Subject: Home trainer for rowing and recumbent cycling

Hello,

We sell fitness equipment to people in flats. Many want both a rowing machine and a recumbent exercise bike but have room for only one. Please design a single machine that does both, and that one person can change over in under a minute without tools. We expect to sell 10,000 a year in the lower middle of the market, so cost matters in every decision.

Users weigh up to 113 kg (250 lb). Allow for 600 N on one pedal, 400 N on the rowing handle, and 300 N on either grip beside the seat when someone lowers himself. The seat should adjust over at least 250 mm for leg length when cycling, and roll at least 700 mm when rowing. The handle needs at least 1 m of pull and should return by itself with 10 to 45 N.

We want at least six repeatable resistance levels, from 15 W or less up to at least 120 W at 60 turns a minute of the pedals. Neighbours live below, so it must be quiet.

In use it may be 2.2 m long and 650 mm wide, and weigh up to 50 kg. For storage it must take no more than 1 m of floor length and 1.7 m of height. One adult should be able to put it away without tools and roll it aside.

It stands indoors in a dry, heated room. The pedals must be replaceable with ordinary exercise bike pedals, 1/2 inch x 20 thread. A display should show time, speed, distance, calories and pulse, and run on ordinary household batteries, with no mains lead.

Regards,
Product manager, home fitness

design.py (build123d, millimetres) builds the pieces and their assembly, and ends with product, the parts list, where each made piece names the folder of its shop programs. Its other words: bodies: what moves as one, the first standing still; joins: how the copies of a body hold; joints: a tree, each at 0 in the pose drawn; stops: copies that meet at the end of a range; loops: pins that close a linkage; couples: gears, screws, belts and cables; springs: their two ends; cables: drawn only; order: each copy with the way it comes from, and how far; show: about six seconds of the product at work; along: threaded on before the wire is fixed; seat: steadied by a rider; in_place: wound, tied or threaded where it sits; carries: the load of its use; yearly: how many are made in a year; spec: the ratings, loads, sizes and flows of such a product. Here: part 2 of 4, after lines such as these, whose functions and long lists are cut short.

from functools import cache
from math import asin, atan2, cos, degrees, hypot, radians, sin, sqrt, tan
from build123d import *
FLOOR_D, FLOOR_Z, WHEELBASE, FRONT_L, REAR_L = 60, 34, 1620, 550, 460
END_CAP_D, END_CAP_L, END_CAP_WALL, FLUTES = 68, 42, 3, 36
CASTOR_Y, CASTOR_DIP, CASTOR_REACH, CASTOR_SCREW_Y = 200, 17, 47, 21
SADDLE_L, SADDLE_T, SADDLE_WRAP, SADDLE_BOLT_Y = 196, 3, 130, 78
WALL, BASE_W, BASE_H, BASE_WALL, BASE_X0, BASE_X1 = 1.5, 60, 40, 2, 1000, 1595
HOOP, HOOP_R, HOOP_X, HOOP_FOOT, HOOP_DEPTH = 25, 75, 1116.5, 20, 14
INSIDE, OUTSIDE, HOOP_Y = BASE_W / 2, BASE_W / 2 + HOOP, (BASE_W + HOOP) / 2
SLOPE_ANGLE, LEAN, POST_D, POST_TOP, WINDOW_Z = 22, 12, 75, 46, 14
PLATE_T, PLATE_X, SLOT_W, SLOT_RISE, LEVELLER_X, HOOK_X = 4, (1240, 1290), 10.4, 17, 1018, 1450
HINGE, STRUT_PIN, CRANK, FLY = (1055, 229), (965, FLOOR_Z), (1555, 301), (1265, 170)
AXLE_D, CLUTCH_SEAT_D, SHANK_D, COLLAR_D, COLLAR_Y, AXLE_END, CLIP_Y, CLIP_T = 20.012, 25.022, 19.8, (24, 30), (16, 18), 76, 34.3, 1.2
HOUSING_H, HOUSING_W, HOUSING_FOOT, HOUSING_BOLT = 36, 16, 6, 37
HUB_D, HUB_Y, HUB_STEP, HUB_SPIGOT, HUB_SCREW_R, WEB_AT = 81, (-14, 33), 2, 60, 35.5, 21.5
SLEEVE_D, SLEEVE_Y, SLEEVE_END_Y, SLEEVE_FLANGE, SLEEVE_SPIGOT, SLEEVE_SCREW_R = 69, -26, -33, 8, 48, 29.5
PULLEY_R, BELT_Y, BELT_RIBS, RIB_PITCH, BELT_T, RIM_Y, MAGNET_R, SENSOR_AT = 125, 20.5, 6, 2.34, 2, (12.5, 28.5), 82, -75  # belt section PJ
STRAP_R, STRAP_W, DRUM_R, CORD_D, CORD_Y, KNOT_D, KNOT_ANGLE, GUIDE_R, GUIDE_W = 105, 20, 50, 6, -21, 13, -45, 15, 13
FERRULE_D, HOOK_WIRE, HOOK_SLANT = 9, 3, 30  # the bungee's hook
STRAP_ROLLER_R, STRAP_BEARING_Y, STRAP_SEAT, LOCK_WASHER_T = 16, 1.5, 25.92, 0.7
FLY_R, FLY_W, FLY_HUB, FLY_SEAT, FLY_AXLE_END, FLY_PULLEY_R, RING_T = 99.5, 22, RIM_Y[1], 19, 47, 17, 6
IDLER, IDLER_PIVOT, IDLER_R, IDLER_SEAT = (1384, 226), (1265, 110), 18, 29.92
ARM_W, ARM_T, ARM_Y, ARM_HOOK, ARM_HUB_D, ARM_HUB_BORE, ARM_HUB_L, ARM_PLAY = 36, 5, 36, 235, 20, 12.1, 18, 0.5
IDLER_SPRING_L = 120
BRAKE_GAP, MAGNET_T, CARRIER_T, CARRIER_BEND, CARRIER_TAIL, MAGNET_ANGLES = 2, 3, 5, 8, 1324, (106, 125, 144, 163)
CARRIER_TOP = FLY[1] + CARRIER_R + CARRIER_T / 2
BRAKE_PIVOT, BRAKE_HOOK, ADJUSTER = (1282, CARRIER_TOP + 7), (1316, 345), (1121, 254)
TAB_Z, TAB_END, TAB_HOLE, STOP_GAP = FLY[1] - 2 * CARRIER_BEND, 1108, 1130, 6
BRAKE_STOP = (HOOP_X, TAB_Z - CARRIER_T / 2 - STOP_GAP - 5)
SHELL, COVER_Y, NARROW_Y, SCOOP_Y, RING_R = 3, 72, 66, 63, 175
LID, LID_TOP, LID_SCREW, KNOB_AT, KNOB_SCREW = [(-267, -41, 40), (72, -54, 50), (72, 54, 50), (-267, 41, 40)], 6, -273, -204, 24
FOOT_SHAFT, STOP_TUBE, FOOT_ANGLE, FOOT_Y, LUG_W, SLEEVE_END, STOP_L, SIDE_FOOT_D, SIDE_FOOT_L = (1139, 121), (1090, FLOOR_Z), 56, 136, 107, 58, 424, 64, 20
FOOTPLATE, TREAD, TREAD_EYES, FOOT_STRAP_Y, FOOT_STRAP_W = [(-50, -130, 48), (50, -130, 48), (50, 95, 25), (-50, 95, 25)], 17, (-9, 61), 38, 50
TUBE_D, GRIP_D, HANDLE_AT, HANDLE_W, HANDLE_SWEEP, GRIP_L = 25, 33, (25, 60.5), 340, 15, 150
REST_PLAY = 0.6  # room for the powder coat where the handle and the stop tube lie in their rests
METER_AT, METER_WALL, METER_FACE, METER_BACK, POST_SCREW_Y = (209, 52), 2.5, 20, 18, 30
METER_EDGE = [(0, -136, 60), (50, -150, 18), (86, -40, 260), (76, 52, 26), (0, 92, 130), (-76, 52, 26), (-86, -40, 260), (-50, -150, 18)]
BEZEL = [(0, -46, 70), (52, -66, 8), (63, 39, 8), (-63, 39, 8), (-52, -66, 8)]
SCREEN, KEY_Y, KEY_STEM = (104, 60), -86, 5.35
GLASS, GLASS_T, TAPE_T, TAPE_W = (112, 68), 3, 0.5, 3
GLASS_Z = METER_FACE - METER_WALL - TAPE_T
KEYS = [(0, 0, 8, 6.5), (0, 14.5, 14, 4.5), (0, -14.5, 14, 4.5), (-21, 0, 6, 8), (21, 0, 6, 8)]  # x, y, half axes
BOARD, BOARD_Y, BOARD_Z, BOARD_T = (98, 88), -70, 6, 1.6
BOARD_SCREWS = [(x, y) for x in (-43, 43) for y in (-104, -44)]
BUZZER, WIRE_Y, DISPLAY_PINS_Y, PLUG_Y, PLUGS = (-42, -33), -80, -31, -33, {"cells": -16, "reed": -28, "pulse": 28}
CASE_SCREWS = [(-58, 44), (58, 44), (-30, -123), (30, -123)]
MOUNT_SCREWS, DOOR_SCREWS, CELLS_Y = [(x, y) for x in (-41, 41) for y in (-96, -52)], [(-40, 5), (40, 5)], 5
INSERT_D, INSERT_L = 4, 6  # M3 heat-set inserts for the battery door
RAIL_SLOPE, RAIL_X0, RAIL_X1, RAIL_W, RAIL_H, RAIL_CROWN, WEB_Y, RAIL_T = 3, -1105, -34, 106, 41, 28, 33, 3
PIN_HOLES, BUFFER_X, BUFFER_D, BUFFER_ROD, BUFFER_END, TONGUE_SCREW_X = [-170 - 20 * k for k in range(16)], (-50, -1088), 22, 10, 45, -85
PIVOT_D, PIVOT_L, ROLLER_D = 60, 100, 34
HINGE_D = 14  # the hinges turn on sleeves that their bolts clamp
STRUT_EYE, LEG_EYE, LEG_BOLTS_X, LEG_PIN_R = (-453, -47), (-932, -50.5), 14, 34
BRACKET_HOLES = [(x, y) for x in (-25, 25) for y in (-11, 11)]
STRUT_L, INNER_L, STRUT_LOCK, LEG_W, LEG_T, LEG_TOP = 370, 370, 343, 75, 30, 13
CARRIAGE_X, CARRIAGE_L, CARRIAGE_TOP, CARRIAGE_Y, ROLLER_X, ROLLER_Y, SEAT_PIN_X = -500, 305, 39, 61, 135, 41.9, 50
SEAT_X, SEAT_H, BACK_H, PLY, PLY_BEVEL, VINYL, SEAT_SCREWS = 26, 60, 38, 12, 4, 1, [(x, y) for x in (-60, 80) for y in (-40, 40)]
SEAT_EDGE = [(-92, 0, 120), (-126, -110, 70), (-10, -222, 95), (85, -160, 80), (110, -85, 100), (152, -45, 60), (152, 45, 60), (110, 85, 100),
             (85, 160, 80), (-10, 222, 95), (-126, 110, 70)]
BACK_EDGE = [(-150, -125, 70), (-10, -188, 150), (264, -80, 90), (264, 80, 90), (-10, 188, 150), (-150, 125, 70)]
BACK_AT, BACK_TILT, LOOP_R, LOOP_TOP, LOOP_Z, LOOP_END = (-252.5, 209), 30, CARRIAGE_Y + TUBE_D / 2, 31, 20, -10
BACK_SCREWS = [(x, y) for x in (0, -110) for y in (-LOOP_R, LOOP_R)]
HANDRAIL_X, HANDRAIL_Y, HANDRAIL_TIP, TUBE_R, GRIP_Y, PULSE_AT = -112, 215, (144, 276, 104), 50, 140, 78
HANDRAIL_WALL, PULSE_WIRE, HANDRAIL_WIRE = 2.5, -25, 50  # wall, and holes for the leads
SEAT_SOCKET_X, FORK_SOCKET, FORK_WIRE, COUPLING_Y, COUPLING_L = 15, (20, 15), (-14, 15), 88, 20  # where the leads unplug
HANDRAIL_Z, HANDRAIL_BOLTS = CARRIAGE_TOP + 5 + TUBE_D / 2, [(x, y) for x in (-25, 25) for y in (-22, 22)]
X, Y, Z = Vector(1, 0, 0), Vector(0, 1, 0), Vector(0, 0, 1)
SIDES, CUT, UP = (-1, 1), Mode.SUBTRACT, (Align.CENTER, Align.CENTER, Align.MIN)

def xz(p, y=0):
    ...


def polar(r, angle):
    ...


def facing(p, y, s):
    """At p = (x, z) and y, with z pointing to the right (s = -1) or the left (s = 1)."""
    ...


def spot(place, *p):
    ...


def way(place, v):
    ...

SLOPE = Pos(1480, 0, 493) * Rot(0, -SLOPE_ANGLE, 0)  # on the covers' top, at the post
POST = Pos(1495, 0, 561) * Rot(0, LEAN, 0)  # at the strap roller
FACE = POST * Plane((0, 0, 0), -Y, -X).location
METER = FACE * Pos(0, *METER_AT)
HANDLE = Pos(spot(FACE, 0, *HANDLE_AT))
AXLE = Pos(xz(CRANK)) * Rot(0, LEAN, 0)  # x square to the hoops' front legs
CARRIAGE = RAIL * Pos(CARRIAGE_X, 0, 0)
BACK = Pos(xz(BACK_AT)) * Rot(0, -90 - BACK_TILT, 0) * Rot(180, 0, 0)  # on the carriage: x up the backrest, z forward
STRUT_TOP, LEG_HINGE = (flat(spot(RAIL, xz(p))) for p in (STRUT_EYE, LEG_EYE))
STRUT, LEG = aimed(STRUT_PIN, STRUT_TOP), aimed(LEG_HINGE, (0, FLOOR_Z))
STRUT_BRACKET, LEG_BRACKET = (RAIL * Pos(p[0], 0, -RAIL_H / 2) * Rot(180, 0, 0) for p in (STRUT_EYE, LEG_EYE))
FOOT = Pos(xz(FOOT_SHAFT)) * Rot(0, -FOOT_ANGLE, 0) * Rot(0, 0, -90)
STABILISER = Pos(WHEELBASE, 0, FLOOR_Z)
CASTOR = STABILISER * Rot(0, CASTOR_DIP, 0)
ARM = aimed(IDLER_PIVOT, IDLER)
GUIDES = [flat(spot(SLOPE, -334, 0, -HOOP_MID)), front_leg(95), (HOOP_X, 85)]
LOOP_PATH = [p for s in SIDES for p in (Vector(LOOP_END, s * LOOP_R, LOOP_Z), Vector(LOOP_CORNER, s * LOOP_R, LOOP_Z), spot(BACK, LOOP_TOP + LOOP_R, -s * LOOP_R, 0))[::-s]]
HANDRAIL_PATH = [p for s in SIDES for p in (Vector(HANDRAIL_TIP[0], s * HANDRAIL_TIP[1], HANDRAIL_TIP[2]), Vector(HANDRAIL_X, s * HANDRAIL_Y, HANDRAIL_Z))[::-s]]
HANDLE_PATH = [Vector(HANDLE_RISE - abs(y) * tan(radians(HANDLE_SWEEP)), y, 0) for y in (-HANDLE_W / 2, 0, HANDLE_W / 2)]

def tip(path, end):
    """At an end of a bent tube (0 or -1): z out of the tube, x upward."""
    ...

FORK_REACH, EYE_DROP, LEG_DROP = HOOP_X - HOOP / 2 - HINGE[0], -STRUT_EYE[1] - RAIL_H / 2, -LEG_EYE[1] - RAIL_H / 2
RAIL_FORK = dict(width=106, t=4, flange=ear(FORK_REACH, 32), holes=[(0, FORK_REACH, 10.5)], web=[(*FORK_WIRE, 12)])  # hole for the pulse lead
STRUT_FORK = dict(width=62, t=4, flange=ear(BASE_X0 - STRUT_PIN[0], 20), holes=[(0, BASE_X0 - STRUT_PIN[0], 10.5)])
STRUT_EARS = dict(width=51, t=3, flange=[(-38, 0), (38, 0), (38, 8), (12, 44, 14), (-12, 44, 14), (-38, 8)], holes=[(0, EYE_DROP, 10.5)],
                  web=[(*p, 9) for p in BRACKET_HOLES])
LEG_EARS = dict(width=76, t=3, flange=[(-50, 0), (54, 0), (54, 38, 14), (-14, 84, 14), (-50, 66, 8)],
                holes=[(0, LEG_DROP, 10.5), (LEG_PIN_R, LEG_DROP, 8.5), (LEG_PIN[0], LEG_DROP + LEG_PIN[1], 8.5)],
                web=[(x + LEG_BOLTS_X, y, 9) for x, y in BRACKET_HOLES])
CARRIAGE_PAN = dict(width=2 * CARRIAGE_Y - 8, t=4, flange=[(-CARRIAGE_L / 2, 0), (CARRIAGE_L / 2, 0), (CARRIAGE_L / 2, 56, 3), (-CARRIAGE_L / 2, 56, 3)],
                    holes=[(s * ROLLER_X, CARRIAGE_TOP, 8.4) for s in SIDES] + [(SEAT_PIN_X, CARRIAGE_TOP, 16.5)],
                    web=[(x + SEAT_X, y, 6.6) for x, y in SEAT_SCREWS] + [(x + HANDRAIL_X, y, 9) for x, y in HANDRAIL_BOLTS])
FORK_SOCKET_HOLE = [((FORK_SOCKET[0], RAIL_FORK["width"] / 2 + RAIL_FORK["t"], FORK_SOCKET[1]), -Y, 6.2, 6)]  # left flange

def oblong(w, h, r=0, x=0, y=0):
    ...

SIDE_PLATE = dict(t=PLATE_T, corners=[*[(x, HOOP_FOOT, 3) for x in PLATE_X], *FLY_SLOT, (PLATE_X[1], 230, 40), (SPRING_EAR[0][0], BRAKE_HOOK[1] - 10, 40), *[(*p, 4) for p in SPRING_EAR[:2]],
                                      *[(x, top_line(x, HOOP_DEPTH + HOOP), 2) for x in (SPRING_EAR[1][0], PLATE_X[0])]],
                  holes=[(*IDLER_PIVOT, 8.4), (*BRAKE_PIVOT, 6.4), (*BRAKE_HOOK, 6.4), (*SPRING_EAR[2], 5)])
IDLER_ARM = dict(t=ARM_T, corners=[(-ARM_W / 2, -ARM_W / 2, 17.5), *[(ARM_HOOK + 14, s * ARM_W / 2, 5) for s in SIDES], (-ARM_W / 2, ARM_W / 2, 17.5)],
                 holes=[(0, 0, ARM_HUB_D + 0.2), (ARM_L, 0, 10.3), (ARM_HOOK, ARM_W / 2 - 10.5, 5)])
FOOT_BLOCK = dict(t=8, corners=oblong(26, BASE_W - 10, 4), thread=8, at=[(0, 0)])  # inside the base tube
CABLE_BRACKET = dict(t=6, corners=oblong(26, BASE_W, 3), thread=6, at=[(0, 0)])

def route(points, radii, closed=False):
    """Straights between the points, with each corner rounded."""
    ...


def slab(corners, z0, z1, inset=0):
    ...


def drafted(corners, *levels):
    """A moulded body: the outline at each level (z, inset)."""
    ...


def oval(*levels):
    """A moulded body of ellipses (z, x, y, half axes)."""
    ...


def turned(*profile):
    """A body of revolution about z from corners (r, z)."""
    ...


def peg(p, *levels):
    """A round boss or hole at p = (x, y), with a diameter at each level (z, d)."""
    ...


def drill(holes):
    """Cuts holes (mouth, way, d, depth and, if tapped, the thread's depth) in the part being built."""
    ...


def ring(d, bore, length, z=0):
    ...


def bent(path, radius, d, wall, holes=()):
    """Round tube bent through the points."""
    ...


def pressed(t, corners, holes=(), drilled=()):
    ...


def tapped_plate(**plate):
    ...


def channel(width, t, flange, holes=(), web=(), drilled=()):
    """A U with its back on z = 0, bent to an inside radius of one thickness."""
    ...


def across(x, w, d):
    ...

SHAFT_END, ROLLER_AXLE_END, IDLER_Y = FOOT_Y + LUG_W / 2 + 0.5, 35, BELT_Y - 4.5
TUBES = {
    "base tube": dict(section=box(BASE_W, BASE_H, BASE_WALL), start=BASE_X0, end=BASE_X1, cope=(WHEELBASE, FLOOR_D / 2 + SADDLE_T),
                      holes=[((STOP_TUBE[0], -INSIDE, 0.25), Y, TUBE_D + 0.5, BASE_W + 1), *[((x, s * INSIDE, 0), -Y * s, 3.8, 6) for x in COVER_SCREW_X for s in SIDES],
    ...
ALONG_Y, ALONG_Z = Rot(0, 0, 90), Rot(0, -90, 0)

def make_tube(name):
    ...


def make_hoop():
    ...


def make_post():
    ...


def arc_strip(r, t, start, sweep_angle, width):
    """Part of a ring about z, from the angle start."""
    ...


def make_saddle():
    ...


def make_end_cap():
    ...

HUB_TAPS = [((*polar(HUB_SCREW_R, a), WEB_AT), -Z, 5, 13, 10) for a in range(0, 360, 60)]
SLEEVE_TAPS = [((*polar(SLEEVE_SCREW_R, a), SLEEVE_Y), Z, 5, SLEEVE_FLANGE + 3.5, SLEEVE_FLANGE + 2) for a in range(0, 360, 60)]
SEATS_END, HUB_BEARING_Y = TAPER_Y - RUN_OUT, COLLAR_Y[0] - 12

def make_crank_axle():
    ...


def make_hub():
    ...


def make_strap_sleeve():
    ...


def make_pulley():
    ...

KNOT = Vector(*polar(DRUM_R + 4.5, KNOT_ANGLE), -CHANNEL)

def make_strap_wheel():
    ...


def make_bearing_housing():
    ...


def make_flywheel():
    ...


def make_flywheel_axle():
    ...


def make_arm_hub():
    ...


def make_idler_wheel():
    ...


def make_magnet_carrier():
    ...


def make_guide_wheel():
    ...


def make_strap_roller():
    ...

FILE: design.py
def make_top_cover():
    with BuildPart() as part:
        add(drafted(LID, (-HOOP_DEPTH, -0.4), (LID_TOP - 2, 0), (LID_TOP, 2)))
        add(oval((LID_TOP - 1, 1, 0, 63, 49), (LID_TOP + 10, 10.5, 0, 50, 41)))
        add(slab(oblong(48, 102, 8, LID_SCREW + 14), -HOOP_DEPTH, 2.5 - HOOP_DEPTH))  # ears
        add(drafted(LID, (-HOOP_DEPTH - 1, 2.1), (LID_TOP - 3.5, 2.5), (LID_TOP - 2.5, 3.5)), mode=CUT)
        add(oval((LID_TOP - 3.5, 1, 0, 61, 46.5), (LID_TOP + 7.5, 10, 0, 48, 38.8)), mode=CUT)
        add(oval((LID_TOP + 6, 10, 0, 47.5, 38.3), (LID_TOP + 11, 10, 0, 47.5, 38.3)), mode=CUT)
        add(slab(oblong(37, 37, 3, KNOB_AT), 0, 10), mode=CUT)
        drill([((LID_SCREW, s * HOOP_Y, -HOOP_DEPTH), Z, 4.6, 4) for s in SIDES] + [((KNOB_AT + s * KNOB_SCREW, 0, LID_TOP), -Z, 4, 4) for s in SIDES])
    return part.part


def footplate_outside():
    return drafted(FOOTPLATE, (0, -0.3), (TREAD - 1, 0), (TREAD, 1))

def make_footplate():
    with BuildPart() as room:
        add(drafted(FOOTPLATE, (-1, 2.7), (TREAD - SHELL, 3)))
        add([drafted(oblong(2.2, 260, 0, x, -12), (0, 0.2), (TREAD, 0)) for x in (-30, -10, 10, 30)], mode=CUT)
    with BuildPart() as heel:
        add(drafted(FOOTPLATE, (TREAD - 1, 1), (TREAD + 24, 1.5)))
        add(drafted(FOOTPLATE, (TREAD - 2, 4.2), (TREAD + 25, 3.7)), mode=CUT)
        add(Plane.YZ * slab([(-140, 0), (-30, 0), (-30, TREAD + 2), (-95, TREAD + 23, 60), (-140, TREAD + 23)], -60, 60), mode=Mode.INTERSECT)
        add(drafted(oblong(30, 20, 0, 0, -130), (TREAD + 19, 0), (TREAD + 24, -2)), mode=CUT)  # notch behind the heel
    with BuildPart() as part:
        add(footplate_outside())
        add(room.part, mode=CUT)
        add(heel.part)
        add([drafted(oblong(min(76, 24 + 1.7 * (y + 122)), 4, 1.5, 0, y), (TREAD - 0.5, 0), (TREAD + 1.5, 0.4)) for y in (*range(-114, 10, 10), 56, 66)])
        add([peg((0, y), (TREAD - 0.5, 11), (TREAD + 2, 10.6)) for y in TREAD_EYES])
        add([Rot(0, 90 * s, 0) * ring(24, 0, LUG_W / 2 - 47.3, 47.3) for s in SIDES])
        drill([(-X * 60, X, 16.4, 120), (spot(FOOT.inverse(), xz(STOP_TUBE, 60)) - Z * REST_PLAY / 2, X, TUBE_D + REST_PLAY, 120), *[((0, y, TREAD + 2), -Z, 6, SHELL + 3) for y in TREAD_EYES]])
        add([slab(oblong(3, FOOT_STRAP_W + 2, 1, s * 44, FOOT_STRAP_Y), 10, TREAD + 1) for s in SIDES], mode=CUT)  # slots for the strap
    return part.part


# Meter
def make_handle():
    return bent(HANDLE_PATH, TUBE_R, TUBE_D, WALL)


def neck(inset):
    """The meter post's body, or with an inset its hollow."""
    r = POST_D / 2 + 0.1 + SHELL - inset
    with BuildPart() as part:
        add(Rot(-90, 0, 0) * peg((0, 0), (8 - inset, 2 * r + 0.9), (56, 2 * r), (110, 2 * r - 18), (160 - inset, 2 * r - 48), (166 - inset, 1)))
        add(Plane.YZ * slab([(48 - 1.5 * inset, 42), (98 - 0.4 * inset, -inset), (180, -1.3 * inset), (180, 60), (48 - 1.5 * inset, 60)], -60, 60), mode=CUT)
    return part.part


def make_meter_post():
    with BuildPart() as part:
        add(neck(0))
        add(slab(oblong(100, 76, 12, 0, METER_AT[0] - 72), -SHELL, 0))
        gusset = Rot(90, 0, 0) * slab([(-49, -2), (-22, -20), (22, -20), (49, -2)], -METER_AT[0], 0)
        add([drafted(oblong(98, 2.4, 0, 0, METER_AT[0] + y), (-2, 0), (-20, 0.3)) & gusset for y in (-87, -61)])
        add(drafted(oblong(39, 33, 3, 0, HANDLE_AT[0] + 1), (32, 0), (HANDLE_AT[1] - 3, 0.4)))  # the handle's cradle
        add(neck(SHELL), mode=CUT)
        add(drafted(oblong(33, 47, 1.5, 0, HANDLE_AT[0] - 9), (25, 0.5), (HANDLE_AT[1], 0)), mode=CUT)  # open below, so that the strap can swing down
        add(FACE.inverse() * HANDLE * Pos(-REST_PLAY / 2, 0, 0) * bent(HANDLE_PATH, TUBE_R, TUBE_D + REST_PLAY, 0), mode=CUT)
        drill([*[((x, METER_AT[0] + y, 0), -Z, 4.6, 4) for x, y in MOUNT_SCREWS], ((0, METER_AT[0] + WIRE_Y, 0), -Z, 14, 6), ((0, POST_SCREW_Y, -42), Z, 5.3, 6)])
    return part.part


def meter_front_outside():
    with BuildPart() as part:
        add(drafted(METER_EDGE, (0, 0), (8, 0.3), (15, 4.5), (METER_FACE, 14)))
        add(drafted(BEZEL, (METER_FACE - 1, -1), (METER_FACE + 1.5, 2)))
        add(oval((METER_FACE - 1, 0, KEY_Y, 38, 27), (METER_FACE + 1.5, 0, KEY_Y, 34, 24)))
        add(oval((METER_FACE, 0, KEY_Y, 31, 21.5), (METER_FACE + 2, 0, KEY_Y, 32.5, 23)), mode=CUT)
        add([oval((METER_FACE - 1, 0, y, a, b), (METER_FACE + 1, 0, y, a + 5, b + 5)) for y, a, b in ((70, 36, 21), (-132, 20, 13))], mode=CUT)  # thumb hollows
        add(drafted(oblong(*SCREEN, 2), (METER_FACE - 3, 0), (METER_FACE + 2, -3)), mode=CUT)
    return part.part


def make_meter_front():
    seat = BOARD_Z + BOARD_T
    with BuildPart() as room:
        add(drafted(METER_EDGE, (-1, METER_WALL), (7.3, 2.8), (13.2, 6.3), (METER_FACE - METER_WALL, 14.6)))
        add([peg(p, (z, 6.2), (METER_FACE, 6.8)) for z, ps in ((0, CASE_SCREWS), (seat, BOARD_SCREWS)) for p in ps], mode=CUT)
    with BuildPart() as part:
        add(meter_front_outside())
        add(room.part, mode=CUT)
        add([peg(p, (z, 2.35), (z + depth, 2.25)) for z, depth, ps in ((0, 12, CASE_SCREWS), (seat, 9.5, BOARD_SCREWS)) for p in ps], mode=CUT)
        with BuildSketch(Plane.XY.offset(METER_FACE - 4)):
            for x, y, a, b in KEYS:
                with Locations((x, KEY_Y + y)):
                    Ellipse(a + 0.3, b + 0.3)
        extrude(amount=5, mode=CUT)
    return part.part


PEDESTAL, POCKET = oblong(96, 68, 10, 0, -74), oblong(62, 36, 2, 0, CELLS_Y)


def meter_back_outside():
    with BuildPart() as part:  # z points away from the rider
        add(drafted(METER_EDGE, (0, 0), (9, 0.4), (METER_BACK, 9)))
        add(drafted(PEDESTAL, (METER_BACK - 1, 0), (METER_AT[1], 1)))
        add(drafted(POCKET, (2.5, 0), (METER_BACK + 1, -0.4)), mode=CUT)
        add([peg(p, (METER_WALL, 6.5), (METER_BACK + 1, 7)) for p in CASE_SCREWS], mode=CUT)
    return part.part


def make_meter_back():
    with BuildPart() as room:
        add(drafted(METER_EDGE, (-1, METER_WALL), (8, 2.9), (METER_BACK - METER_WALL, 10)))
        add(drafted(PEDESTAL, (METER_BACK - 4, 2.4), (METER_AT[1] - METER_WALL, 3.5)))
        add(drafted(POCKET, (0.5, -2), (METER_BACK, -2.4)), mode=CUT)
        add([peg(p, (0, 10), (METER_BACK, 10.6)) for p in CASE_SCREWS], mode=CUT)
        add([peg(p, (METER_AT[1] - 12, 8.6), (METER_AT[1], 9)) for p in MOUNT_SCREWS] + [peg(p, (METER_BACK - 9, 2 * INSERT_D + 0.2), (METER_BACK, 2 * INSERT_D + 0.6)) for p in DOOR_SCREWS], mode=CUT)
    with BuildPart() as part:
        add(meter_back_outside())
        add(room.part, mode=CUT)
        drill([*[((*p, 0), Z, 3.3, 4) for p in CASE_SCREWS], *[((*p, METER_AT[1]), -Z, 3.4, 13) for p in MOUNT_SCREWS], *[((*p, METER_BACK), -Z, INSERT_D, 10) for p in DOOR_SCREWS],
               ((0, WIRE_Y, METER_AT[1]), -Z, 14, 4), ((0, CELLS_Y - 12, 0), Z, 6, 4), *[((x - BUZZER[0], y + BUZZER[1], METER_BACK), -Z, 3, 4) for x in (-5, 0, 5) for y in (-2, 3)]])  # holes for wires and sound
    return part.part


def make_battery_door():
    return pressed(2, oblong(92, 44, 6, 0, CELLS_Y), [(*p, 3.4) for p in DOOR_SCREWS])


def make_keypad():
    seat, under = BOARD_Z + BOARD_T, METER_FACE - METER_WALL
    with BuildPart() as part:  # its skirt stands on the board, and a stem under each key ends over a switch
        add(slab(oblong(66, 48, 8, 0, KEY_Y), seat, under))
        add(slab(oblong(66, 48, 8, 0, KEY_Y), seat, under - 1, 2), mode=CUT)
        add([peg((x, KEY_Y + y), (seat + KEY_STEM, 3.5), (under - 1, 4.5)) for x, y, *_ in KEYS])
        with BuildSketch(Plane.XY.offset(under)):
            for x, y, a, b in KEYS:
                with Locations((x, KEY_Y + y)):
                    Ellipse(a, b)
        extrude(amount=4.5)
    return part.part


TAPE_EDGE, TAPE_WINDOW = oblong(*GLASS, 1), oblong(*[v - 2 * TAPE_W for v in GLASS], 1)

def make_display_tape():
    with BuildPart() as part:  # double-sided foam tape: it lets the case grow more than the glass
        add(slab(TAPE_EDGE, 0, TAPE_T))
        add(slab(TAPE_WINDOW, 0, TAPE_T), mode=CUT)
    return part.part


def make_board():
    return pressed(BOARD_T, oblong(*BOARD, 0, 0, BOARD_Y), [(*p, 3.2) for p in BOARD_SCREWS])


# Rail
def crown(y, drop=0):
    return RAIL_CROWN - drop - (RAIL_CROWN - RAIL_H / 2) * (2 * y / RAIL_W) ** 2


def rail_section():
    """Half of the extrusion's outside and of its hollow, as (y, z): a track on each side, with lips that guide the rollers."""
    w, r = RAIL_W / 2, ROLLER_D / 2
    return ([(w, -RAIL_H / 2), (w, 1.5 - r), (w - 2, 1.5 - r), (w - 2, -r), (WEB_Y, -r), (WEB_Y, r + 0.6), (w - 2, r + 0.6), (w - 2, r - 1), (w, r - 1), (w, RAIL_H / 2)],
            [(WEB_Y - RAIL_T, -r), (WEB_Y - RAIL_T, crown(WEB_Y - RAIL_T, RAIL_T))])


RAIL_HOLES = [*[((x, -WEB_Y, 0), Y, 8.5, 6) for x in PIN_HOLES], *[across(x, 2 * WEB_Y, BUFFER_ROD + 0.2) for x in BUFFER_X], across(TONGUE_SCREW_X, 2 * WEB_Y, 8.4),
              *[((x0 + x, y, -RAIL_H / 2), Z, 9, 7) for x0 in (STRUT_EYE[0], LEG_EYE[0] + LEG_BOLTS_X) for x, y in BRACKET_HOLES]]
TONGUE_HOLES = [((BUFFER_X[0], -30, ROLLER_D / 2), Y, BUFFER_ROD + 0.5, 61), ((TONGUE_SCREW_X, -30, ROLLER_D / 2), Y, 8.4, 61)]
CAP_EDGE = [(-54, -24, 4), (0, -44, 90), (54, -24, 4), (54, 21.5, 4), (0, 37, 160), (-54, 21.5, 4)]
CAP_HOLE = [((-30, 0, RAIL_X0 - BUFFER_X[1]), X, BUFFER_ROD + 0.5, 61)]

def make_rail():
    with BuildPart() as part:
        with BuildSketch(Plane.YZ.offset(RAIL_X0)):
            for half, drop, mode in zip(rail_section(), (0, RAIL_T), (Mode.ADD, CUT)):
                with BuildLine():
                    edge = Polyline(*[(-y, z) for y, z in half[::-1]], *half)
                    ThreePointArc(edge @ 1, (0, crown(0, drop)), edge @ 0)
                make_face(mode=mode)
        extrude(amount=RAIL_X1 - RAIL_X0)
        drill(RAIL_HOLES)
    return part.part


def make_front_cap():
    with BuildPart() as part:
        add(drafted([(-52.6, -22, 4), (52.6, -22, 4), (52.6, 21.5, 4), (0, 37, 160), (-52.6, 21.5, 4)], (0, 0), (-RAIL_X1 - PIVOT_D / 2, 0.3)))
        add(drafted(oblong(60.2, 34.6, 0.5), (-1, 0), (5, -0.1)), mode=CUT)
    return part.part


def rear_cap_blank():
    with BuildPart() as part:
        add(drafted(CAP_EDGE, (0, 0), (12, 0.3), (14, 2)))
        add(drafted(CAP_EDGE, (-1, 2.5), (11.5, 2.8)), mode=CUT)
        add(drafted(oblong(59.8, 33.8, 3), (12, -0.1), (-28, 0.3)))  # plug
        add(drafted(oblong(54.4, 28.4, 1), (11.5, 0.3), (-29, -0.1)), mode=CUT)
    return part.part


def make_rear_cap():
    with BuildPart() as part:
        add(rear_cap_blank())
        drill(CAP_HOLE)
    return part.part


def make_pivot_bush():
    r = PIVOT_D / 2
    with BuildPart() as part:
        add(turned((HINGE_D / 2 + 0.3, -12), (10, -12), (10.2, 0), (r - 5, 0), (r - 4.8, -8), (r - 2.35, -8), (r - 2.25, 0), (r, 0), (r, 2.7), (HINGE_D / 2 + 0.15, 2.7)))
    return part.part


# Seat
ROLLER_SEAT, TREAD_Z = 21.91, (-1.6, 3.5, 8.6)  # for a 608; the tread's edges, and its crown over the balls


def make_seat_roller():
    r, (inner, middle, outer) = ROLLER_D / 2, TREAD_Z
    with BuildPart() as part:  # the seat's shoulder takes the side push of the rail's lips
        add(turned((ROLLER_SEAT / 2, inner), (ROLLER_SEAT / 2, 7), (9, 7), (9, outer), (r - 0.1, outer), (r, middle), (r - 0.1, inner)))
        add([turned((13, face), (14.8, face), (14.7, middle + web), (13.1, middle + web)) for face, web in ((inner, -1.5), (outer, 1.5))], mode=CUT)  # cored alike from both faces
    return part.part


LOOP_HOLES = [(spot(BACK, x, y, -TUBE_D / 2), way(BACK, Z), 6.6, TUBE_D + 1) for x, y in BACK_SCREWS]
PULSE = [tip(HANDRAIL_PATH, end) * Pos(0, 0, -PULSE_AT) for end in (0, -1)]
HANDRAIL_HOLES = [*[(spot(p, s * TUBE_D / 2, 0, z), way(p, -X * s), d, 6) for p in PULSE for s, z, d in ((-1, 0, 6.5), (1, 0, 3.2), (1, PULSE_WIRE, 7))],
                  ((HANDRAIL_X - TUBE_D / 2, HANDRAIL_WIRE, HANDRAIL_Z), X, 7, 6)]


def make_backrest_tube():
    return bent(LOOP_PATH, LOOP_R, TUBE_D, 2, LOOP_HOLES)


def make_handrail():
    return bent(HANDRAIL_PATH, TUBE_R, TUBE_D, HANDRAIL_WALL, HANDRAIL_HOLES)


CUSHIONS = {"seat": (SEAT_EDGE, SEAT_H, 16, SEAT_SCREWS), "back": (BACK_EDGE, BACK_H, 8, BACK_SCREWS)}  # outline, thickness, edge radius, screws


def pad(name, inset=VINYL, z=0):
    corners, h, r, _ = CUSHIONS[name]
    with BuildPart() as part:
        add(drafted(corners, (z, inset + z / 40), (h - inset, inset + (h - inset) / 40)))
        fillet(part.edges().group_by(Axis.Z)[-1], r - inset)
    return part.part


def make_cushion_board(name):
    with BuildPart() as part:
        add(slab(CUSHIONS[name][0], 0, PLY, VINYL + PLY / 40))
        chamfer(part.edges().group_by(Axis.Z)[0], PLY_BEVEL)
        drill([((*p, 0), Z, 7.5, PLY + 1) for p in CUSHIONS[name][3]])
    return part.part


def make_cushion_foam(name):
    return pad(name, VINYL, PLY)


def make_cushion_cover(name):
    with BuildPart() as part:
        add(pad(name, 0, PLY_BEVEL))
        add(pad(name, VINYL, -1), mode=CUT)
    return part.part


# Bought parts
def hexagon(af, z, height):
    return slab([polar(af / sqrt(3), a) for a in range(0, 360, 60)], z, z + height)


@cache
def bolt(d, length):
    af, k = {6: (10, 4), 8: (13, 5.3), 10: (16, 6.4)}[d]
    with BuildPart() as part:
        add(hexagon(af, 0, k))
        add(peg((0, 0), (0, af), (1, af * 1.16), (k - 1, af * 1.16), (k, af)), mode=Mode.INTERSECT)
        add(ring(d, 0, length, -length))
    return part.part


@cache
def button(d, length):
    head, k, key = {6: (10.5, 3.3, 4), 8: (14, 4.4, 5)}[d]
    with BuildPart() as part:
        add(peg((0, 0), (-length, d), (0, d), (0, head), (0.15 * k, head), (0.6 * k, 0.8 * head), (k, 0.5 * head)))
        add(hexagon(key, 0.4 * k, k), mode=CUT)
    return part.part


@cache
def pan(d, length, tapping=True):
    head, k = (1.9 * d, 0.83 * d) if tapping else {3: (5.6, 2.4), 5: (9.5, 3.7), 6: (12, 4.6)}[d]
    with BuildPart() as part:
        add(peg((0, 0), (-length, 0.2 * d if tapping else d - 1), (0.8 * d - length if tapping else 0.5 - length, d), (0, d), (0, head), (0.5 * k, head), (k, 0.63 * head)))
        add([slab(oblong(a * d, b * d), 0.5 * k, k) for a, b in ((0.9, 0.2), (0.2, 0.9))], mode=CUT)
    return part.part


@cache
def lock_nut(d):
    af, k, h = {6: (10, 5.2, 7), 8: (13, 6.8, 9.2), 10: (16, 8.4, 11.4)}[d]
    with BuildPart() as part:
        add(hexagon(af, 0, k))
        add(peg((0, 0), (k, 0.94 * af), (h, 0.8 * af)))
        drill([((0, 0, 0), Z, d, h)])
    return part.part


def flange_nut():
    return hexagon(15, 0, 10) + ring(21.8, 0, 1.6) - ring(10, 0, 10)


def flat_head(d, length):
    return peg((0, 0), (-length, d), (0, d), (0, 15), (2, 14)) - hexagon(5, -1.5, 4)


def nut(d, af, h):
    return hexagon(af, 0, h) - ring(d, 0, h)


def bearing(bore, d, w, race):
    """Inner and outer ring."""
    return ring(race, bore, w), ring(d, race + 0.6, w)


def clutch(bore, d, w, race):
    """Inner and outer ring of a one-way bearing; its row of balls keeps them together."""
    return ring(race, bore, w) + ring(race + 5, race, 4, 2), ring(d, race + 0.2, w) - ring(race + 5.2, 0, 4.2, 1.9)


def fluted(d, z, length, count):
    with BuildPart() as part:
        add(peg((0, 0), (z, d), (z + length - 3, d), (z + length, d - 5)))
        with Locations((0, 0, z)), PolarLocations(d / 2 + d / 40, count):
            Cylinder(d / 18, length - 4, align=UP, mode=CUT)
    return part.part


def plunger_body(nose):
    with BuildPart() as part:
        add([ring(16, 0, nose, -nose), hexagon(19, 0, 6), ring(18, 0, 2, 6)])
        drill([((0, 0, -nose), Z, 8.1, nose + 10)])
    return part.part


def seat_plunger():
    with BuildPart() as part:
        add([ring(8, 0, 52, -44), ring(30, 0, 14, 8), fluted(38, 22, 22, 24)])
    return part.part


def strut_plunger():
    with BuildPart() as part:
        add([ring(8, 0, 28, -20), fluted(28, 8, 20, 16), ring(14, 0, 14, 28)])
        add(Plane.YZ * slab([(-31, 31, 2), (0, 43, 45), (31, 31, 2), (31, 37, 2), (0, 54, 50), (-31, 37, 2)], -6, 6))
    return part.part


def knob_body():
    with BuildPart() as part:
        add([slab(oblong(58, 58, 2), 0, 8), slab(oblong(36, 36, 3), -30, 0), ring(12, 0, 10, 8)])
        drill([((s * KNOB_SCREW, 0, 0), Z, 2.8, 7.5) for s in SIDES])
    return part.part


def knob():
    with BuildPart() as part:
        add(fluted(68, 8.3, 22, 20))
        add([ring(12.2, 0, 10, 8.3), ring(42, 0, 1, 29.5), slab(oblong(7, 1.5, 0, 26), 29.7, 31)], mode=CUT)
    return part.part


def plug(wall):
    ribs_d = TUBE_D - 2 * wall + 0.08
    return peg((0, 0), (-14, ribs_d), (0, ribs_d), (0, TUBE_D), (2, TUBE_D), (3.5, 21))


def buffer():
    seat, bore = BUFFER_END - WEB_Y, BUFFER_ROD - 0.3
    return turned((bore / 2, 0), (BUFFER_D / 2, 0), (BUFFER_D / 2, 16), (BUFFER_D / 2 - 2, 18), (6.2, 18), (6.2, seat), (bore / 2, seat))


def cable_adjuster():
    with BuildPart() as part:
        add([ring(6, 0, 22, -12), hexagon(10, 0, 3.2), hexagon(8, 10, 8)])
        drill([((0, 0, -12), Z, 2.5, 31)])
    return part.part


def grommet(hole, wall, tube_d=0):
    """As it sits in a wall under z = 0, flat or a tube's that runs along x."""
    with BuildPart() as part:
        add(ring(hole + 3, 0, wall + 2.5, -wall - 1.5))
        add(Pos(-10, 0, -tube_d / 2) * Rot(0, 90, 0) * ring(tube_d, tube_d - 2 * wall, 20) if tube_d else ring(2 * hole, 0, wall, -wall), mode=CUT)
        add(ring(hole, 0, wall + 2.5, -wall - 1.5))
        drill([((0, 0, 1), -Z, hole - 3, wall + 3)])
    return part.part


def strain_relief():
    """Grips the coiled lead, and snaps into the carriage's flange under z = 0"""
    t = CARRIAGE_PAN["t"]
    return peg((0, 0), (-t - 1.5, 19.5), (-t, 19.5), (-t, 16.5), (0, 16.5), (0, 19.5), (2, 19.5), (2, 10), (12, 6)) - ring(3, 0, 20, -t - 2)


def jack_socket():
    """Panel socket for a 3.5 plug; its shoulder is at z = 0."""
    return peg((0, 0), (-11, 8), (0, 8), (0, 6), (7.5, 6)) - ring(3.5, 0, 15, -7.5)


def jack_plug():
    return peg((0, 0), (-6.5, 3.5), (7.5, 3.5), (7.5, 8), (18, 8)) + Pos(0, 0, 14) * Rot(0, 90, 0) * peg((0, 0), (0, 7), (16, 5))


def bungee_knot():
    return Pos(0, 0, KNOT_D / 2 - 1.2) * Sphere(KNOT_D / 2) - ring(KNOT_D, 0, 2, -2) + ring(CORD_D, 0, 4, -3)


def bungee_hook():
    """Its origin is the middle of the hole that it hangs in; the tip slants back under the base tube's wall."""
    tip_way, z = Vector(-sin(radians(HOOK_SLANT)), 0, -cos(radians(HOOK_SLANT))), FERRULE_D / 2
    catch = Vector(-0.65, 0, -BASE_WALL / 2)
    with BuildPart() as part:
        add(bent([Vector(-8, 0, z), catch + tip_way * (z - catch.Z) / tip_way.Z, catch + tip_way * 9], HOOK_WIRE, HOOK_WIRE, 0))
        add(Pos(-7, 0, z) * Rot(0, -90, 0) * (ring(FERRULE_D, 0, 16) - ring(CORD_D, 0, 13, 3)))
    return part.part


def wound_strap():
    with BuildPart() as part:  # three turns; the end passes through the drum, and is sewn into a roll behind it
        add([ring(2 * STRAP_R + 6, 2 * STRAP_R, STRAP_W), slab(oblong(8, 2, 0, STRAP_R - 3), 0, STRAP_W), Pos(STRAP_R - 7.2, 0, 0) * ring(8, 0, STRAP_W)])
    return part.part


def strap_loop():
    with BuildPart() as part:  # the strap's end, sewn round the handle's bend
        with BuildSketch(Plane.XZ.rotated((0, 0, -degrees(STRAP_W / 2 / TUBE_R)))):
            with Locations((TUBE_R, 0)):
                Circle(TUBE_D / 2 + 1.5)
                Circle(TUBE_D / 2, mode=CUT)
        revolve(axis=Axis.Z, revolution_arc=degrees(STRAP_W / TUBE_R))
    return part.part


def pedal_body():
    with BuildPart() as part:
        add(Rot(90, 0, 0) * drafted([(-50, 14, 18), (50, 14, 18), (54, 60, 60), (36, 108, 20), (-36, 108, 20), (-54, 60, 60)], (-12, 2), (-10, 0), (6, 0), (12, 5)))
        add([Pos(x, 12, 58) * Solid.make_box(3, 1.5, 76 - abs(x) * 0.8, Plane((-1.5, 0, abs(x) * 0.3 - 38))) for x in range(-42, 43, 7)])
        add([slab(oblong(28, 56, 13.5, 16, -8), 107, 114), slab(oblong(36, 34, 16, 0, -14), 16, 100)])  # strap tab and counterweight
        add(peg((-14, -4), (106, 6), (110, 6), (110, 9), (112, 7)))
        drill([((0, 0, 14), Z, 10.2, 87)])
    return part.part


def pedal_strap():
    with BuildPart() as part:
        with BuildSketch(Plane((-14, -50, 109), X, Y)):
            Rectangle(46, 2)
        sweep(path=route([Vector(-14, y, z) for y, z in ((-50, 109), (45, 109), (82, 60), (45, 13), (7, 13))], [0, 40, 34, 40, 0]))
        add([slab(oblong(24, 84, 0, -14 + s * 24, -20), 0, 120) for s in SIDES], mode=CUT)
        add([slab(oblong(4, 60, 0, -14 + s * 8, 60), 24, 120) for s in SIDES], mode=CUT)
        drill([((-14, y, 107), Z, 6, 4) for y in range(-40, 10, 12)])
    return part.part


def foot_strap():
    half = [(45, -1.5, 3), (45, TREAD + 3, 3), (55, TREAD + 7, 4), (52, TREAD + 25, 14)]
    loop = half + [(-x, z, r) for x, z, r in half[::-1]]
    flap = slab([(-15, TREAD + 24.5), (37, TREAD + 24.5), (-15, TREAD + 27)], 0, FOOT_STRAP_W)  # the end that closes it
    return Pos(0, FOOT_STRAP_Y + FOOT_STRAP_W / 2, 0) * Rot(90, 0, 0) * (slab(loop, 0, FOOT_STRAP_W) - slab(loop, 0, FOOT_STRAP_W, 1.5) + flap)


def castor_bracket():
    with BuildPart() as part:  # z along the stabiliser
        add(arc_strip(FLOOR_D / 2, 3, -30, 60, 56))
        add([slab([(31.5, -10), (CASTOR_REACH + 8, -8, 7), (CASTOR_REACH + 8, 8, 7), (31.5, 10)], z, z + 3) for z in (-13.3, 10.3)])
        add(Pos(CASTOR_REACH, 0, 0) * ring(5, 0, 22, -11))
        drill([((FLOOR_D / 2, 0, s * CASTOR_SCREW_Y), X, 5.3, 5) for s in SIDES])
    return part.part


def pulse_plate():
    with BuildPart() as part:  # z along the grip, x upward
        add(Rot(0, 90, 0) * oval((8, 0, 0, 54, 15), (17, 0, 0, 48, 13), (21, 0, 0, 38, 8)))
        Cylinder(GRIP_D / 2, 120, mode=CUT)
        add(slab(oblong(4, 2, 0, 22), -60, 60), mode=CUT)  # between its two electrodes
        add(Rot(0, 90, 0) * ring(8, 0, 5, TUBE_D / 2))
        drill([(X * TUBE_D / 2, X, 2.3, 7.5)])
    return part.part


def handrail_grip(end):
    s, at = (1 if end else -1), PULSE[end]
    return bent([HANDRAIL_PATH[end], HANDRAIL_PATH[-2 if end else 1], Vector(HANDRAIL_X, s * GRIP_Y, HANDRAIL_Z)], TUBE_R, GRIP_D, (GRIP_D - TUBE_D) / 2 + 0.4,
                [(spot(at, -GRIP_D / 2, 0, 0), way(at, X), 8.5, GRIP_D + 1), (spot(at, GRIP_D / 2, 0, PULSE_WIRE), way(at, -X), 11, 7)])


def tangents(wheels):
    """Where a band leaves each wheel (x, z, r) and meets the next, running anticlockwise; r is negative where it bends the other way."""
    runs = []
    for (x0, z0, r0), (x1, z1, r1) in zip(wheels, wheels[1:]):
        a = atan2(z1 - z0, x1 - x0) + asin((r0 - r1) / hypot(x1 - x0, z1 - z0))
        runs.append([Vector(x + r * sin(a), z - r * cos(a)) for x, z, r in ((x0, z0, r0), (x1, z1, r1))])
    return runs


def belt():
    with BuildPart() as part:
        with BuildSketch():
            for t, mode in ((BELT_T, Mode.ADD), (0, CUT)):
                wheels = [(*FLY, FLY_PULLEY_R + t), (*IDLER, t - IDLER_R - BELT_T), (*CRANK, PULLEY_R + t)]
                runs = tangents(wheels + wheels[:1])
                with BuildLine():
                    for (a, b), (c, _) in zip(runs, runs[1:] + runs[:1]):
                        Line(a, b)
                        TangentArc(b, c, tangent=b - a)
                make_face(mode=mode)
        extrude(amount=BELT_RIBS * RIB_PITCH / 2, both=True)
    return part.part


def cell_holder():
    with BuildPart() as part:
        add(slab(oblong(58, 33, 1), 0, 12))
        add([Pos(-25.15, s * 7.6, 8.3) * Rot(0, 90, 0) * ring(14.6, 0, 50.3) for s in SIDES] + [slab(oblong(50.3, 29.8), 8.3, 13)], mode=CUT)
    return part.part


def display():
    with BuildPart() as part:  # the glass, and its pins down to the board
        add(slab(oblong(*GLASS), GLASS_Z - GLASS_T, GLASS_Z))
        add(slab(oblong(10, 2.5, 0, 0, DISPLAY_PINS_Y), BOARD_Z + BOARD_T, GLASS_Z - GLASS_T))
    return part.part


def circlip():
    return ring(25.5, 19, CLIP_T) - slab(oblong(10, 3, 0, 12), 0, CLIP_T)


SPRINGS = {"idler": dict(wire=2.3, outer=16, start=spot(ARM, ARM_HOOK, ARM_Y + ARM_T, ARM_W / 2 + 0.3), end=spot(ARM, ARM_HOOK, INSIDE + PLATE_T, ARM_W / 2 + IDLER_SPRING_L)),
           "brake": dict(wire=1.8, outer=15, start=Vector(BRAKE_HOOK[0], 0, CARRIER_TOP), end=xz(BRAKE_HOOK) - Z * 5)}  # its hook goes round the cross sleeve


def make_spring(name):
    s = SPRINGS[name]
    return ring(s["outer"], s["outer"] - 2 * s["wire"], (s["end"] - s["start"]).length)


def hooked(name):
    s = SPRINGS[name]
    return Plane(s["start"], z_dir=s["end"] - s["start"]) * make_spring(name)


def copies(piece, places):
    return [place * piece for place in places]


def sleeve(hinge, p):
    return Pos(xz(p, -TUBES[f"{hinge} sleeve"]["end"] / 2)) * ALONG_Y * make_tube(f"{hinge} sleeve")

def along(place, *p):
    """At p in that frame, with z along the frame's x."""
    return place * Pos(*p) * Rot(0, 90, 0)


STACK, FLIP = facing(CRANK, 0, 1), Rot(180, 0, 0)
HOUSINGS = [AXLE * facing((0, 0), s * (HOOP_Y - HOUSING_W / 2), s) for s in SIDES]
ROLLERS = [CARRIAGE * facing((a * ROLLER_X, 0), s * ROLLER_Y, s) for a in SIDES for s in SIDES]
SEAT, BACKREST = CARRIAGE * Pos(SEAT_X, 0, CARRIAGE_TOP), CARRIAGE * BACK * Pos(0, 0, TUBE_D / 2)
STRAP_BEARINGS = [POST * facing((0, 0), s * STRAP_BEARING_Y, s) for s in SIDES]

FEET = [Pos(0, s * FOOT_Y, 0) * FOOT for s in SIDES]
CASTORS = [CASTOR * facing((0, 0), s * CASTOR_Y, 1) for s in SIDES]
KNOB, METER_REAR = SLOPE * Pos(KNOB_AT, 0, LID_TOP), METER * Rot(0, 180, 0)
SEAT_PIN, STRUT_KNOB = CARRIAGE * facing((SEAT_PIN_X, 0), -CARRIAGE_Y - 10, -1), STRUT * Pos(STRUT_LOCK, 0, 25)
HINGES = [(p, c["width"] / 2 + c["t"]) for p, c in ((HINGE, RAIL_FORK), (STRUT_PIN, STRUT_FORK), (LEG_HINGE, LEG_EARS), (STRUT_TOP, STRUT_EARS))]
BRACKETS = [STRUT_BRACKET, LEG_BRACKET * Pos(LEG_BOLTS_X, 0, 0)]
HANDRAIL_FIXINGS = [CARRIAGE * Pos(HANDRAIL_X + x, y, CARRIAGE_TOP) for x, y in HANDRAIL_BOLTS]
GROMMETS = [*[along(CARRIAGE * p, TUBE_D / 2, 0, PULSE_WIRE) for p in PULSE], CARRIAGE * Plane((HANDRAIL_X - TUBE_D / 2, HANDRAIL_WIRE, HANDRAIL_Z), Y, -X).location]
FORK = Pos(HINGE[0] + FORK_REACH, 0, HINGE[1]) * ALONG_Z
SOCKETS = [CARRIAGE * facing((SEAT_SOCKET_X, 0), CARRIAGE_PAN["width"] / 2, 1) * Rot(0, 0, 180), FORK * facing(FORK_SOCKET, RAIL_FORK["width"] / 2, 1) * Rot(0, 0, 180)]  # x along the plug's lead
COUPLINGS = {name: FACE * Pos(x, COUPLING_Y, -20) * Rot(-90, 0, 0) for name, x in (("reed", -5), ("pulse", 5))}  # in the meter post's neck
HOOK = Pos(HOOK_X, CORD_Y, FLOOR_Z + BASE_H / 2)
PLATE_Y, CAP_AXES = INSIDE + PLATE_T, Plane((0, 0, 0), Y, X).location

if __name__ == "__main__":
    b6004, b6000, b6200, b608 = bearing(20, 42, 12, 27), bearing(10, 26, 8, 15.1), bearing(10, 30, 9, 16.4), bearing(8, 22, 7, 12.5)
    csk25, csk30 = clutch(25, 52, 15, 35), clutch(30, 62, 16, 42)
    washer, large_washer = ring(16, 8.4, 1.6), ring(24, 8.4, 2)
    nut_cap = peg((0, 0), (0, 24), (15, 23), (18, 19)) - hexagon(15.9, 0, 16.5)
    spindle = peg((0, 0), (-12, 12.7), (0, 12.7), (0, 18), (11, 18), (11, 10), (100, 10))
    t_nut = ring(19, 6, 1.3, PLY) + ring(7.5, 6, 9, PLY - 9)
    assembly = Compound(children=[
        Pos(0, 0, FLOOR_Z) * make_tube("base tube"),  # Base tube-1
        *copies(make_hoop(), [Pos(0, s * HOOP_Y, 0) for s in SIDES]),  # Hoop
        *copies(pressed(**SIDE_PLATE), [facing((0, 0), y, -1) for y in (-INSIDE, PLATE_Y)]),  # Side plate
        POST * make_post(),  # Post-1
        STABILISER * make_saddle(),  # Saddle-1
        FORK * channel(**RAIL_FORK, drilled=FORK_SOCKET_HOLE),  # Rail fork-1
        Pos(BASE_X0, 0, FLOOR_Z) * ALONG_Z * channel(**STRUT_FORK),  # Strut fork-1
        Pos(xz(FOOT_SHAFT)) * ALONG_Y * make_tube("foot sleeve"),  # Foot sleeve-1
        Pos(LEVELLER_X, 0, FLOOR_Z - BASE_H / 2 + BASE_WALL) * tapped_plate(**FOOT_BLOCK),  # Foot block-1
        Pos(LEVELLER_X, 0, 0) * (fluted(55, 0, 9, 20) + ring(8, 0, 30, 9)),  # Levelling foot-1
        STABILISER * ALONG_Y * make_tube("front stabiliser"),  # Front stabiliser-1
        *copies(ring(20, 8.4, 4, -2.5) - Pos(0, 15, -FLOOR_D / 2) * Rot(90, 0, 0) * ring(FLOOR_D, 0, 30), [along(STABILISER, FLOOR_D / 2, s * SADDLE_BOLT_Y, 0) for s in SIDES]),  # Curved washer
        *copies(button(8, 75), [along(STABILISER, FLOOR_D / 2 + 1.5, s * SADDLE_BOLT_Y, 0) for s in SIDES]),  # Stabiliser bolt
        *copies(lock_nut(8), [along(STABILISER, -FLOOR_D / 2 - SADDLE_T, s * SADDLE_BOLT_Y, 0) * FLIP for s in SIDES]),  # Stabiliser nut
        *copies(make_end_cap(), [facing((x, FLOOR_Z), s * (w / 2 + END_CAP_WALL - END_CAP_L), s) for x, w in ((WHEELBASE, FRONT_L), (0, REAR_L)) for s in SIDES]),  # End cap
        *copies(castor_bracket(), CASTORS),  # Castor bracket
        *copies(ring(26, 5.2, 20, -10), [c * Pos(CASTOR_REACH, 0, 0) for c in CASTORS]),  # Castor wheel
        *copies(pan(4.8, 13), [along(c, FLOOR_D / 2 + 3, 0, s * CASTOR_SCREW_Y) for c in CASTORS for s in SIDES]),  # Castor screw
        STACK * make_crank_axle(),  # Crank axle-1
        STACK * make_hub(),  # Hub-1
        STACK * make_strap_sleeve(),  # Strap sleeve-1
        STACK * Pos(0, 0, COLLAR_Y[1]) * csk25[0],  # Pedal clutch inner-1
        STACK * Pos(0, 0, COLLAR_Y[1]) * csk25[1],  # Pedal clutch outer-1
        STACK * Pos(0, 0, HUB_Y[0]) * csk30[0],  # Strap clutch inner-1
        STACK * Pos(0, 0, HUB_Y[0]) * csk30[1],  # Strap clutch outer-1
        *copies(b6004[0], [*[h * Pos(0, 0, 1) for h in HOUSINGS], *[STACK * Pos(0, 0, y) for y in (SLEEVE_END_Y, HUB_BEARING_Y)]]),  # Axle bearing inner
        *copies(b6004[1], [*[h * Pos(0, 0, 1) for h in HOUSINGS], *[STACK * Pos(0, 0, y) for y in (SLEEVE_END_Y, HUB_BEARING_Y)]]),  # Axle bearing outer
        *copies(circlip(), [facing(CRANK, s * CLIP_Y, s) for s in SIDES]),  # Circlip
        *copies(make_bearing_housing(), HOUSINGS),  # Bearing housing
        *copies(bolt(8, 45), [along(AXLE, HOUSING_H - HOUSING_FOOT, s * HOOP_Y, k * HOUSING_BOLT) * FLIP for s in SIDES for k in SIDES]),  # Housing bolt
        *copies(large_washer, [along(AXLE, HOUSING_H + HOOP, s * HOOP_Y, k * HOUSING_BOLT) for s in SIDES for k in SIDES]),  # Housing washer
        *copies(lock_nut(8), [along(AXLE, HOUSING_H + HOOP + 2, s * HOOP_Y, k * HOUSING_BOLT) for s in SIDES for k in SIDES]),  # Housing nut
        STACK * make_pulley(),  # Pulley-1
        *copies(pan(5, 10, False), [STACK * Pos(p) * Pos(0, 0, SHELL) for p, *_ in HUB_TAPS]),  # Pulley screw
        STACK * Pos(MAGNET_R, 0, RIM_Y[1] - 3) * ring(10, 0, 3),  # Sensor magnet-1
        along(AXLE, HOUSING_H - 8, HOOP_Y, SENSOR_AT) * (slab(oblong(12, 19, 2, 0, -2.5), 0, 8) - ring(4, 0, 8)),  # Reed sensor-1
        along(AXLE, HOUSING_H - 8, HOOP_Y, SENSOR_AT) * FLIP * pan(3.5, 16),  # Sensor screw-1
        STACK * make_strap_wheel(),  # Strap wheel-1
        *copies(pan(5, 10, False), [STACK * Pos(p) * FLIP * Pos(0, 0, 2.5) for p, *_ in SLEEVE_TAPS]),  # Wheel screw
        STACK * Pos(0, 0, -STRAP_W / 2) * wound_strap(),  # Wound strap-1
        STACK * Pos(KNOT) * bungee_knot(),  # Bungee knot-1
        HOOK * bungee_hook(),  # Bungee hook-1
        facing(FLY, 0, 1) * make_flywheel(),  # Flywheel-1
        Pos(xz(FLY)) * ALONG_Y * make_tube("brake ring"),  # Brake ring-1
        *copies(b6000[0], [facing(FLY, s * FLY_SEAT, s) for s in SIDES]),  # Flywheel bearing inner
        *copies(b6000[1], [facing(FLY, s * FLY_SEAT, s) for s in SIDES]),  # Flywheel bearing outer
        facing(FLY, 0, 1) * make_flywheel_axle(),  # Flywheel axle-1
        *copies(make_tube("flywheel collar"), [facing(FLY, s * (FLY_SEAT + 8), s) * ALONG_Z for s in SIDES]),  # Flywheel collar
        *copies(flange_nut(), [facing(FLY, s * PLATE_Y, s) for s in SIDES]),  # Flywheel nut
        facing((0, 0), BELT_Y, -1) * belt(),  # Belt-1
        ARM * facing((0, 0), ARM_Y + ARM_T, -1) * pressed(**IDLER_ARM),  # Idler arm-1
        facing(IDLER_PIVOT, PLATE_Y + ARM_PLAY / 2, 1) * make_arm_hub(),  # Arm hub-1
        Pos(xz(IDLER_PIVOT, PLATE_Y)) * ALONG_Y * make_tube("arm sleeve"),  # Arm sleeve-1
        facing(IDLER_PIVOT, INSIDE, -1) * bolt(8, 35),  # Arm bolt-1
        facing(IDLER_PIVOT, PLATE_Y + ARM_HUB_L + ARM_PLAY, 1) * washer,  # Arm washer-1
        facing(IDLER_PIVOT, PLATE_Y + ARM_HUB_L + ARM_PLAY + 1.6, 1) * lock_nut(8),  # Arm nut-1
        facing(IDLER, BELT_Y, 1) * make_idler_wheel(),  # Idler wheel-1
        facing(IDLER, IDLER_Y, 1) * b6200[0],  # Idler inner-1
        facing(IDLER, IDLER_Y, 1) * b6200[1],  # Idler outer-1
        Pos(xz(IDLER, IDLER_Y + 9)) * ALONG_Y * make_tube("idler spacer"),  # Idler spacer-1
        facing(IDLER, IDLER_Y, -1) * bolt(10, 40),  # Idler bolt-1
        facing(IDLER, ARM_Y + ARM_T, 1) * lock_nut(10),  # Idler nut-1
        hooked("idler"),  # Idler spring-1
        make_magnet_carrier(),  # Magnet carrier-1
        Pos(xz(BRAKE_PIVOT, 0.5 - INSIDE)) * ALONG_Y * make_tube("carrier pivot"),  # Carrier pivot-1
        *copies(arc_strip(FLY_R + BRAKE_GAP, MAGNET_T, -9, 18, FLY_W), [facing(FLY, 0, -1) * Rot(0, 0, a) for a in MAGNET_ANGLES]),  # Brake magnet
        facing(BRAKE_PIVOT, PLATE_Y, 1) * bolt(6, 80),  # Carrier bolt-1
        facing(BRAKE_PIVOT, -PLATE_Y, -1) * lock_nut(6),  # Carrier nut-1
        Pos(xz(BRAKE_STOP)) * ALONG_Y * make_tube("brake stop"),  # Brake stop-1
        Pos(xz(BRAKE_STOP) + Z * (5 + 16)) * bolt(6, 16),  # Stop screw-1
        Pos(HOOP_X, 0, TAB_Z + CARRIER_T / 2) * nut(6, 10, 3),  # Stop nut-1
        Pos(xz(ADJUSTER) - Z * CABLE_BRACKET["t"]) * tapped_plate(**CABLE_BRACKET),  # Cable bracket-1
        Pos(xz(ADJUSTER)) * cable_adjuster(),  # Cable adjuster-1
        *copies(make_tube("cross sleeve"), [Pos(xz(p, -INSIDE)) * ALONG_Y for p in (BRAKE_HOOK, BRAKE_PIVOT)]),  # Cross sleeve
        facing(BRAKE_HOOK, PLATE_Y, 1) * bolt(6, 80),  # Cross bolt-1
        facing(BRAKE_HOOK, -PLATE_Y, -1) * lock_nut(6),  # Cross nut-1
        hooked("brake"),  # Brake spring-1
        *copies(make_guide_wheel(), [facing(p, CORD_Y, 1) for p in GUIDES]),  # Guide wheel
        *copies(make_tube("guide bush"), [Pos(xz(p, -INSIDE)) * ALONG_Y for p in GUIDES]),  # Guide bush
        *copies(make_tube("hoop sleeve"), [*[AXLE * Pos(HOUSING_H + WALL, s * HOOP_Y, k * HOUSING_BOLT) for s in SIDES for k in SIDES], *[Pos(xz(p, -OUTSIDE)) * ALONG_Y for p in GUIDES]]),  # Hoop sleeve
        *copies(button(8, 55), [facing(p, -OUTSIDE, -1) for p in GUIDES]),  # Guide bolt
        *copies(washer, [facing(p, 18 - INSIDE, 1) for p in GUIDES]),  # Guide washer
        *copies(lock_nut(8), [facing(p, 19.6 - INSIDE, 1) for p in GUIDES]),  # Guide nut
        POST * Rot(90, 0, 0) * make_strap_roller(),  # Strap roller-1
